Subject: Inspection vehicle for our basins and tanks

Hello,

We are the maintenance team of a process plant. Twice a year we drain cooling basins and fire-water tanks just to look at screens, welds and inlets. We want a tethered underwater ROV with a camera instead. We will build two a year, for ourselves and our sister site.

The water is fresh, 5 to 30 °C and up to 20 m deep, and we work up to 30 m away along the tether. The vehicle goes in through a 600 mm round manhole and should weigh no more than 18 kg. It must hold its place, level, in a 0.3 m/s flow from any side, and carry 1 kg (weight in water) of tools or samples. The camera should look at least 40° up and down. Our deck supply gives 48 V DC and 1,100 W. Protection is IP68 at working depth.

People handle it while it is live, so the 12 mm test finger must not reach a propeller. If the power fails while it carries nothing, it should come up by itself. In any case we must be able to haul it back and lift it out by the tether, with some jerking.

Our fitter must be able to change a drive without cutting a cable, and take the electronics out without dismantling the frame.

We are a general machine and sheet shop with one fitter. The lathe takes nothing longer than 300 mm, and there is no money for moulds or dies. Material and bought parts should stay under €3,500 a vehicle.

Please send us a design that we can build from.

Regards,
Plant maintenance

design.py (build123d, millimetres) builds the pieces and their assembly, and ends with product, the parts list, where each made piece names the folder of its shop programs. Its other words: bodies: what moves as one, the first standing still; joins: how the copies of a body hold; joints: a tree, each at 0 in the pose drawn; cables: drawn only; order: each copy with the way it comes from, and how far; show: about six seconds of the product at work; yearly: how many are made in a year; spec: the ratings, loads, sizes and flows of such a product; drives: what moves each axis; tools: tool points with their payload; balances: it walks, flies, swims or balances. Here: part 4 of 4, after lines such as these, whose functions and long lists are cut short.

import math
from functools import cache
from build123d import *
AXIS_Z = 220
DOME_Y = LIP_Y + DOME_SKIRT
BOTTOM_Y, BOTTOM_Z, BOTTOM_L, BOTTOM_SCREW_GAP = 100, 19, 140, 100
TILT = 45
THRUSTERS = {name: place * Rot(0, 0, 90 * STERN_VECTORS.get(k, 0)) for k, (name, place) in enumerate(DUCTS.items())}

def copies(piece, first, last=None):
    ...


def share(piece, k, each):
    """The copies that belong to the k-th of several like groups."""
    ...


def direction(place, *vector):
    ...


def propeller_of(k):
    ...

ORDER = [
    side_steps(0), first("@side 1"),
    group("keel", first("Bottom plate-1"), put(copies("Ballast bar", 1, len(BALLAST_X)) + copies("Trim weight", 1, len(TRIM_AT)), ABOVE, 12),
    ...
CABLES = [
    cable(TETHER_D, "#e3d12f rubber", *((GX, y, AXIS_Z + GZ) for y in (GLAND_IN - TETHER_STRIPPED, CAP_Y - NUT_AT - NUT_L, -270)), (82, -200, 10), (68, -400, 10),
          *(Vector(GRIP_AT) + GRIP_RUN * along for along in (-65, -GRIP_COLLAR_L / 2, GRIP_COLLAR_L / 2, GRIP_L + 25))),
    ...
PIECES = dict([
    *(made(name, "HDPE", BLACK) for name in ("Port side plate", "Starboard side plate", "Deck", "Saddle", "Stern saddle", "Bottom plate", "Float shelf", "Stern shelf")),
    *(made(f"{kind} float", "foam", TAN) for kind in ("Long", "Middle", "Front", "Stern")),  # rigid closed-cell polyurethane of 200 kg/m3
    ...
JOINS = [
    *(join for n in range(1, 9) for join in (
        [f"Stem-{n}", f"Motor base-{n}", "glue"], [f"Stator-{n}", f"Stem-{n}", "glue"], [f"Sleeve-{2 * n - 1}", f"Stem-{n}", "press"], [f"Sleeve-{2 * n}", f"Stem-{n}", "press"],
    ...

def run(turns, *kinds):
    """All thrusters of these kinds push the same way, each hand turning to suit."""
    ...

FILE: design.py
product = {
    "name": "Tethered underwater ROV",
    "yearly": 2,
    "pieces": PIECES,
    "bodies": {"frame": ["Port side plate-1"],
               **{f"{name} propeller": [f"Rotor-{k + 1}", f"Shaft-{k + 1}", f"Collar-{k + 1}", f"Set screw-{k + 1}", propeller_of(k), f"Tail cone-{k + 1}", *share("Propeller screw", k, 2)]
                  for k, name in enumerate(THRUSTERS)},
               "camera": ["Camera cradle-1", "Camera-1", "Servo horn-1", "Pivot pin-1", *copies("Camera screw", 1, 4)]},
    "joins": JOINS,
    # Each propeller runs on its shaft in the stem's two polymer bushes; the motor itself has no bearings
    "joints": [*({"name": name, "type": "hinge", "on": "frame", "moves": f"{name} propeller", "at": list(place.position), "axis": list(direction(place, 0, 0, 1))} for name, place in THRUSTERS.items()),
               {"name": "camera tilt", "type": "hinge", "on": "frame", "moves": "camera", "at": [0, DOME_Y, AXIS_Z], "axis": [1, 0, 0], "range": [-TILT, TILT]}],
    "drives": [*({"joint": name, "by": [f"Stator-{k + 1}", f"Rotor-{k + 1}"], "rated": 0.25, "peak": 0.4, "speed": 4000 * 6} for k, name in enumerate(THRUSTERS)),
               {"joint": "camera tilt", "by": ["Tilt servo-1", "Servo horn-1"], "rated": 0.07, "peak": 0.2, "speed": 400}],
    "tools": [{"on": "Bottom plate-1", "at": [0, BOTTOM_Y, BOTTOM_Z], "payload_kg": 1}],  # carried by thrust
    "balances": True,  # it swims
    "cables": CABLES,
    "order": ORDER,
    "show": [{"move": {**run(3, "heave"), "camera tilt": -TILT}, "seconds": 2},
             {"move": {**run(3, "vector"), "camera tilt": 0}, "seconds": 2},
             {"move": {**run(0, "heave"), **run(6, "vector"), "camera tilt": TILT}, "seconds": 2}],
    "spec": {"grams": 14700,
             "volts": 48, "watts": 1100, "ip": 68},
}
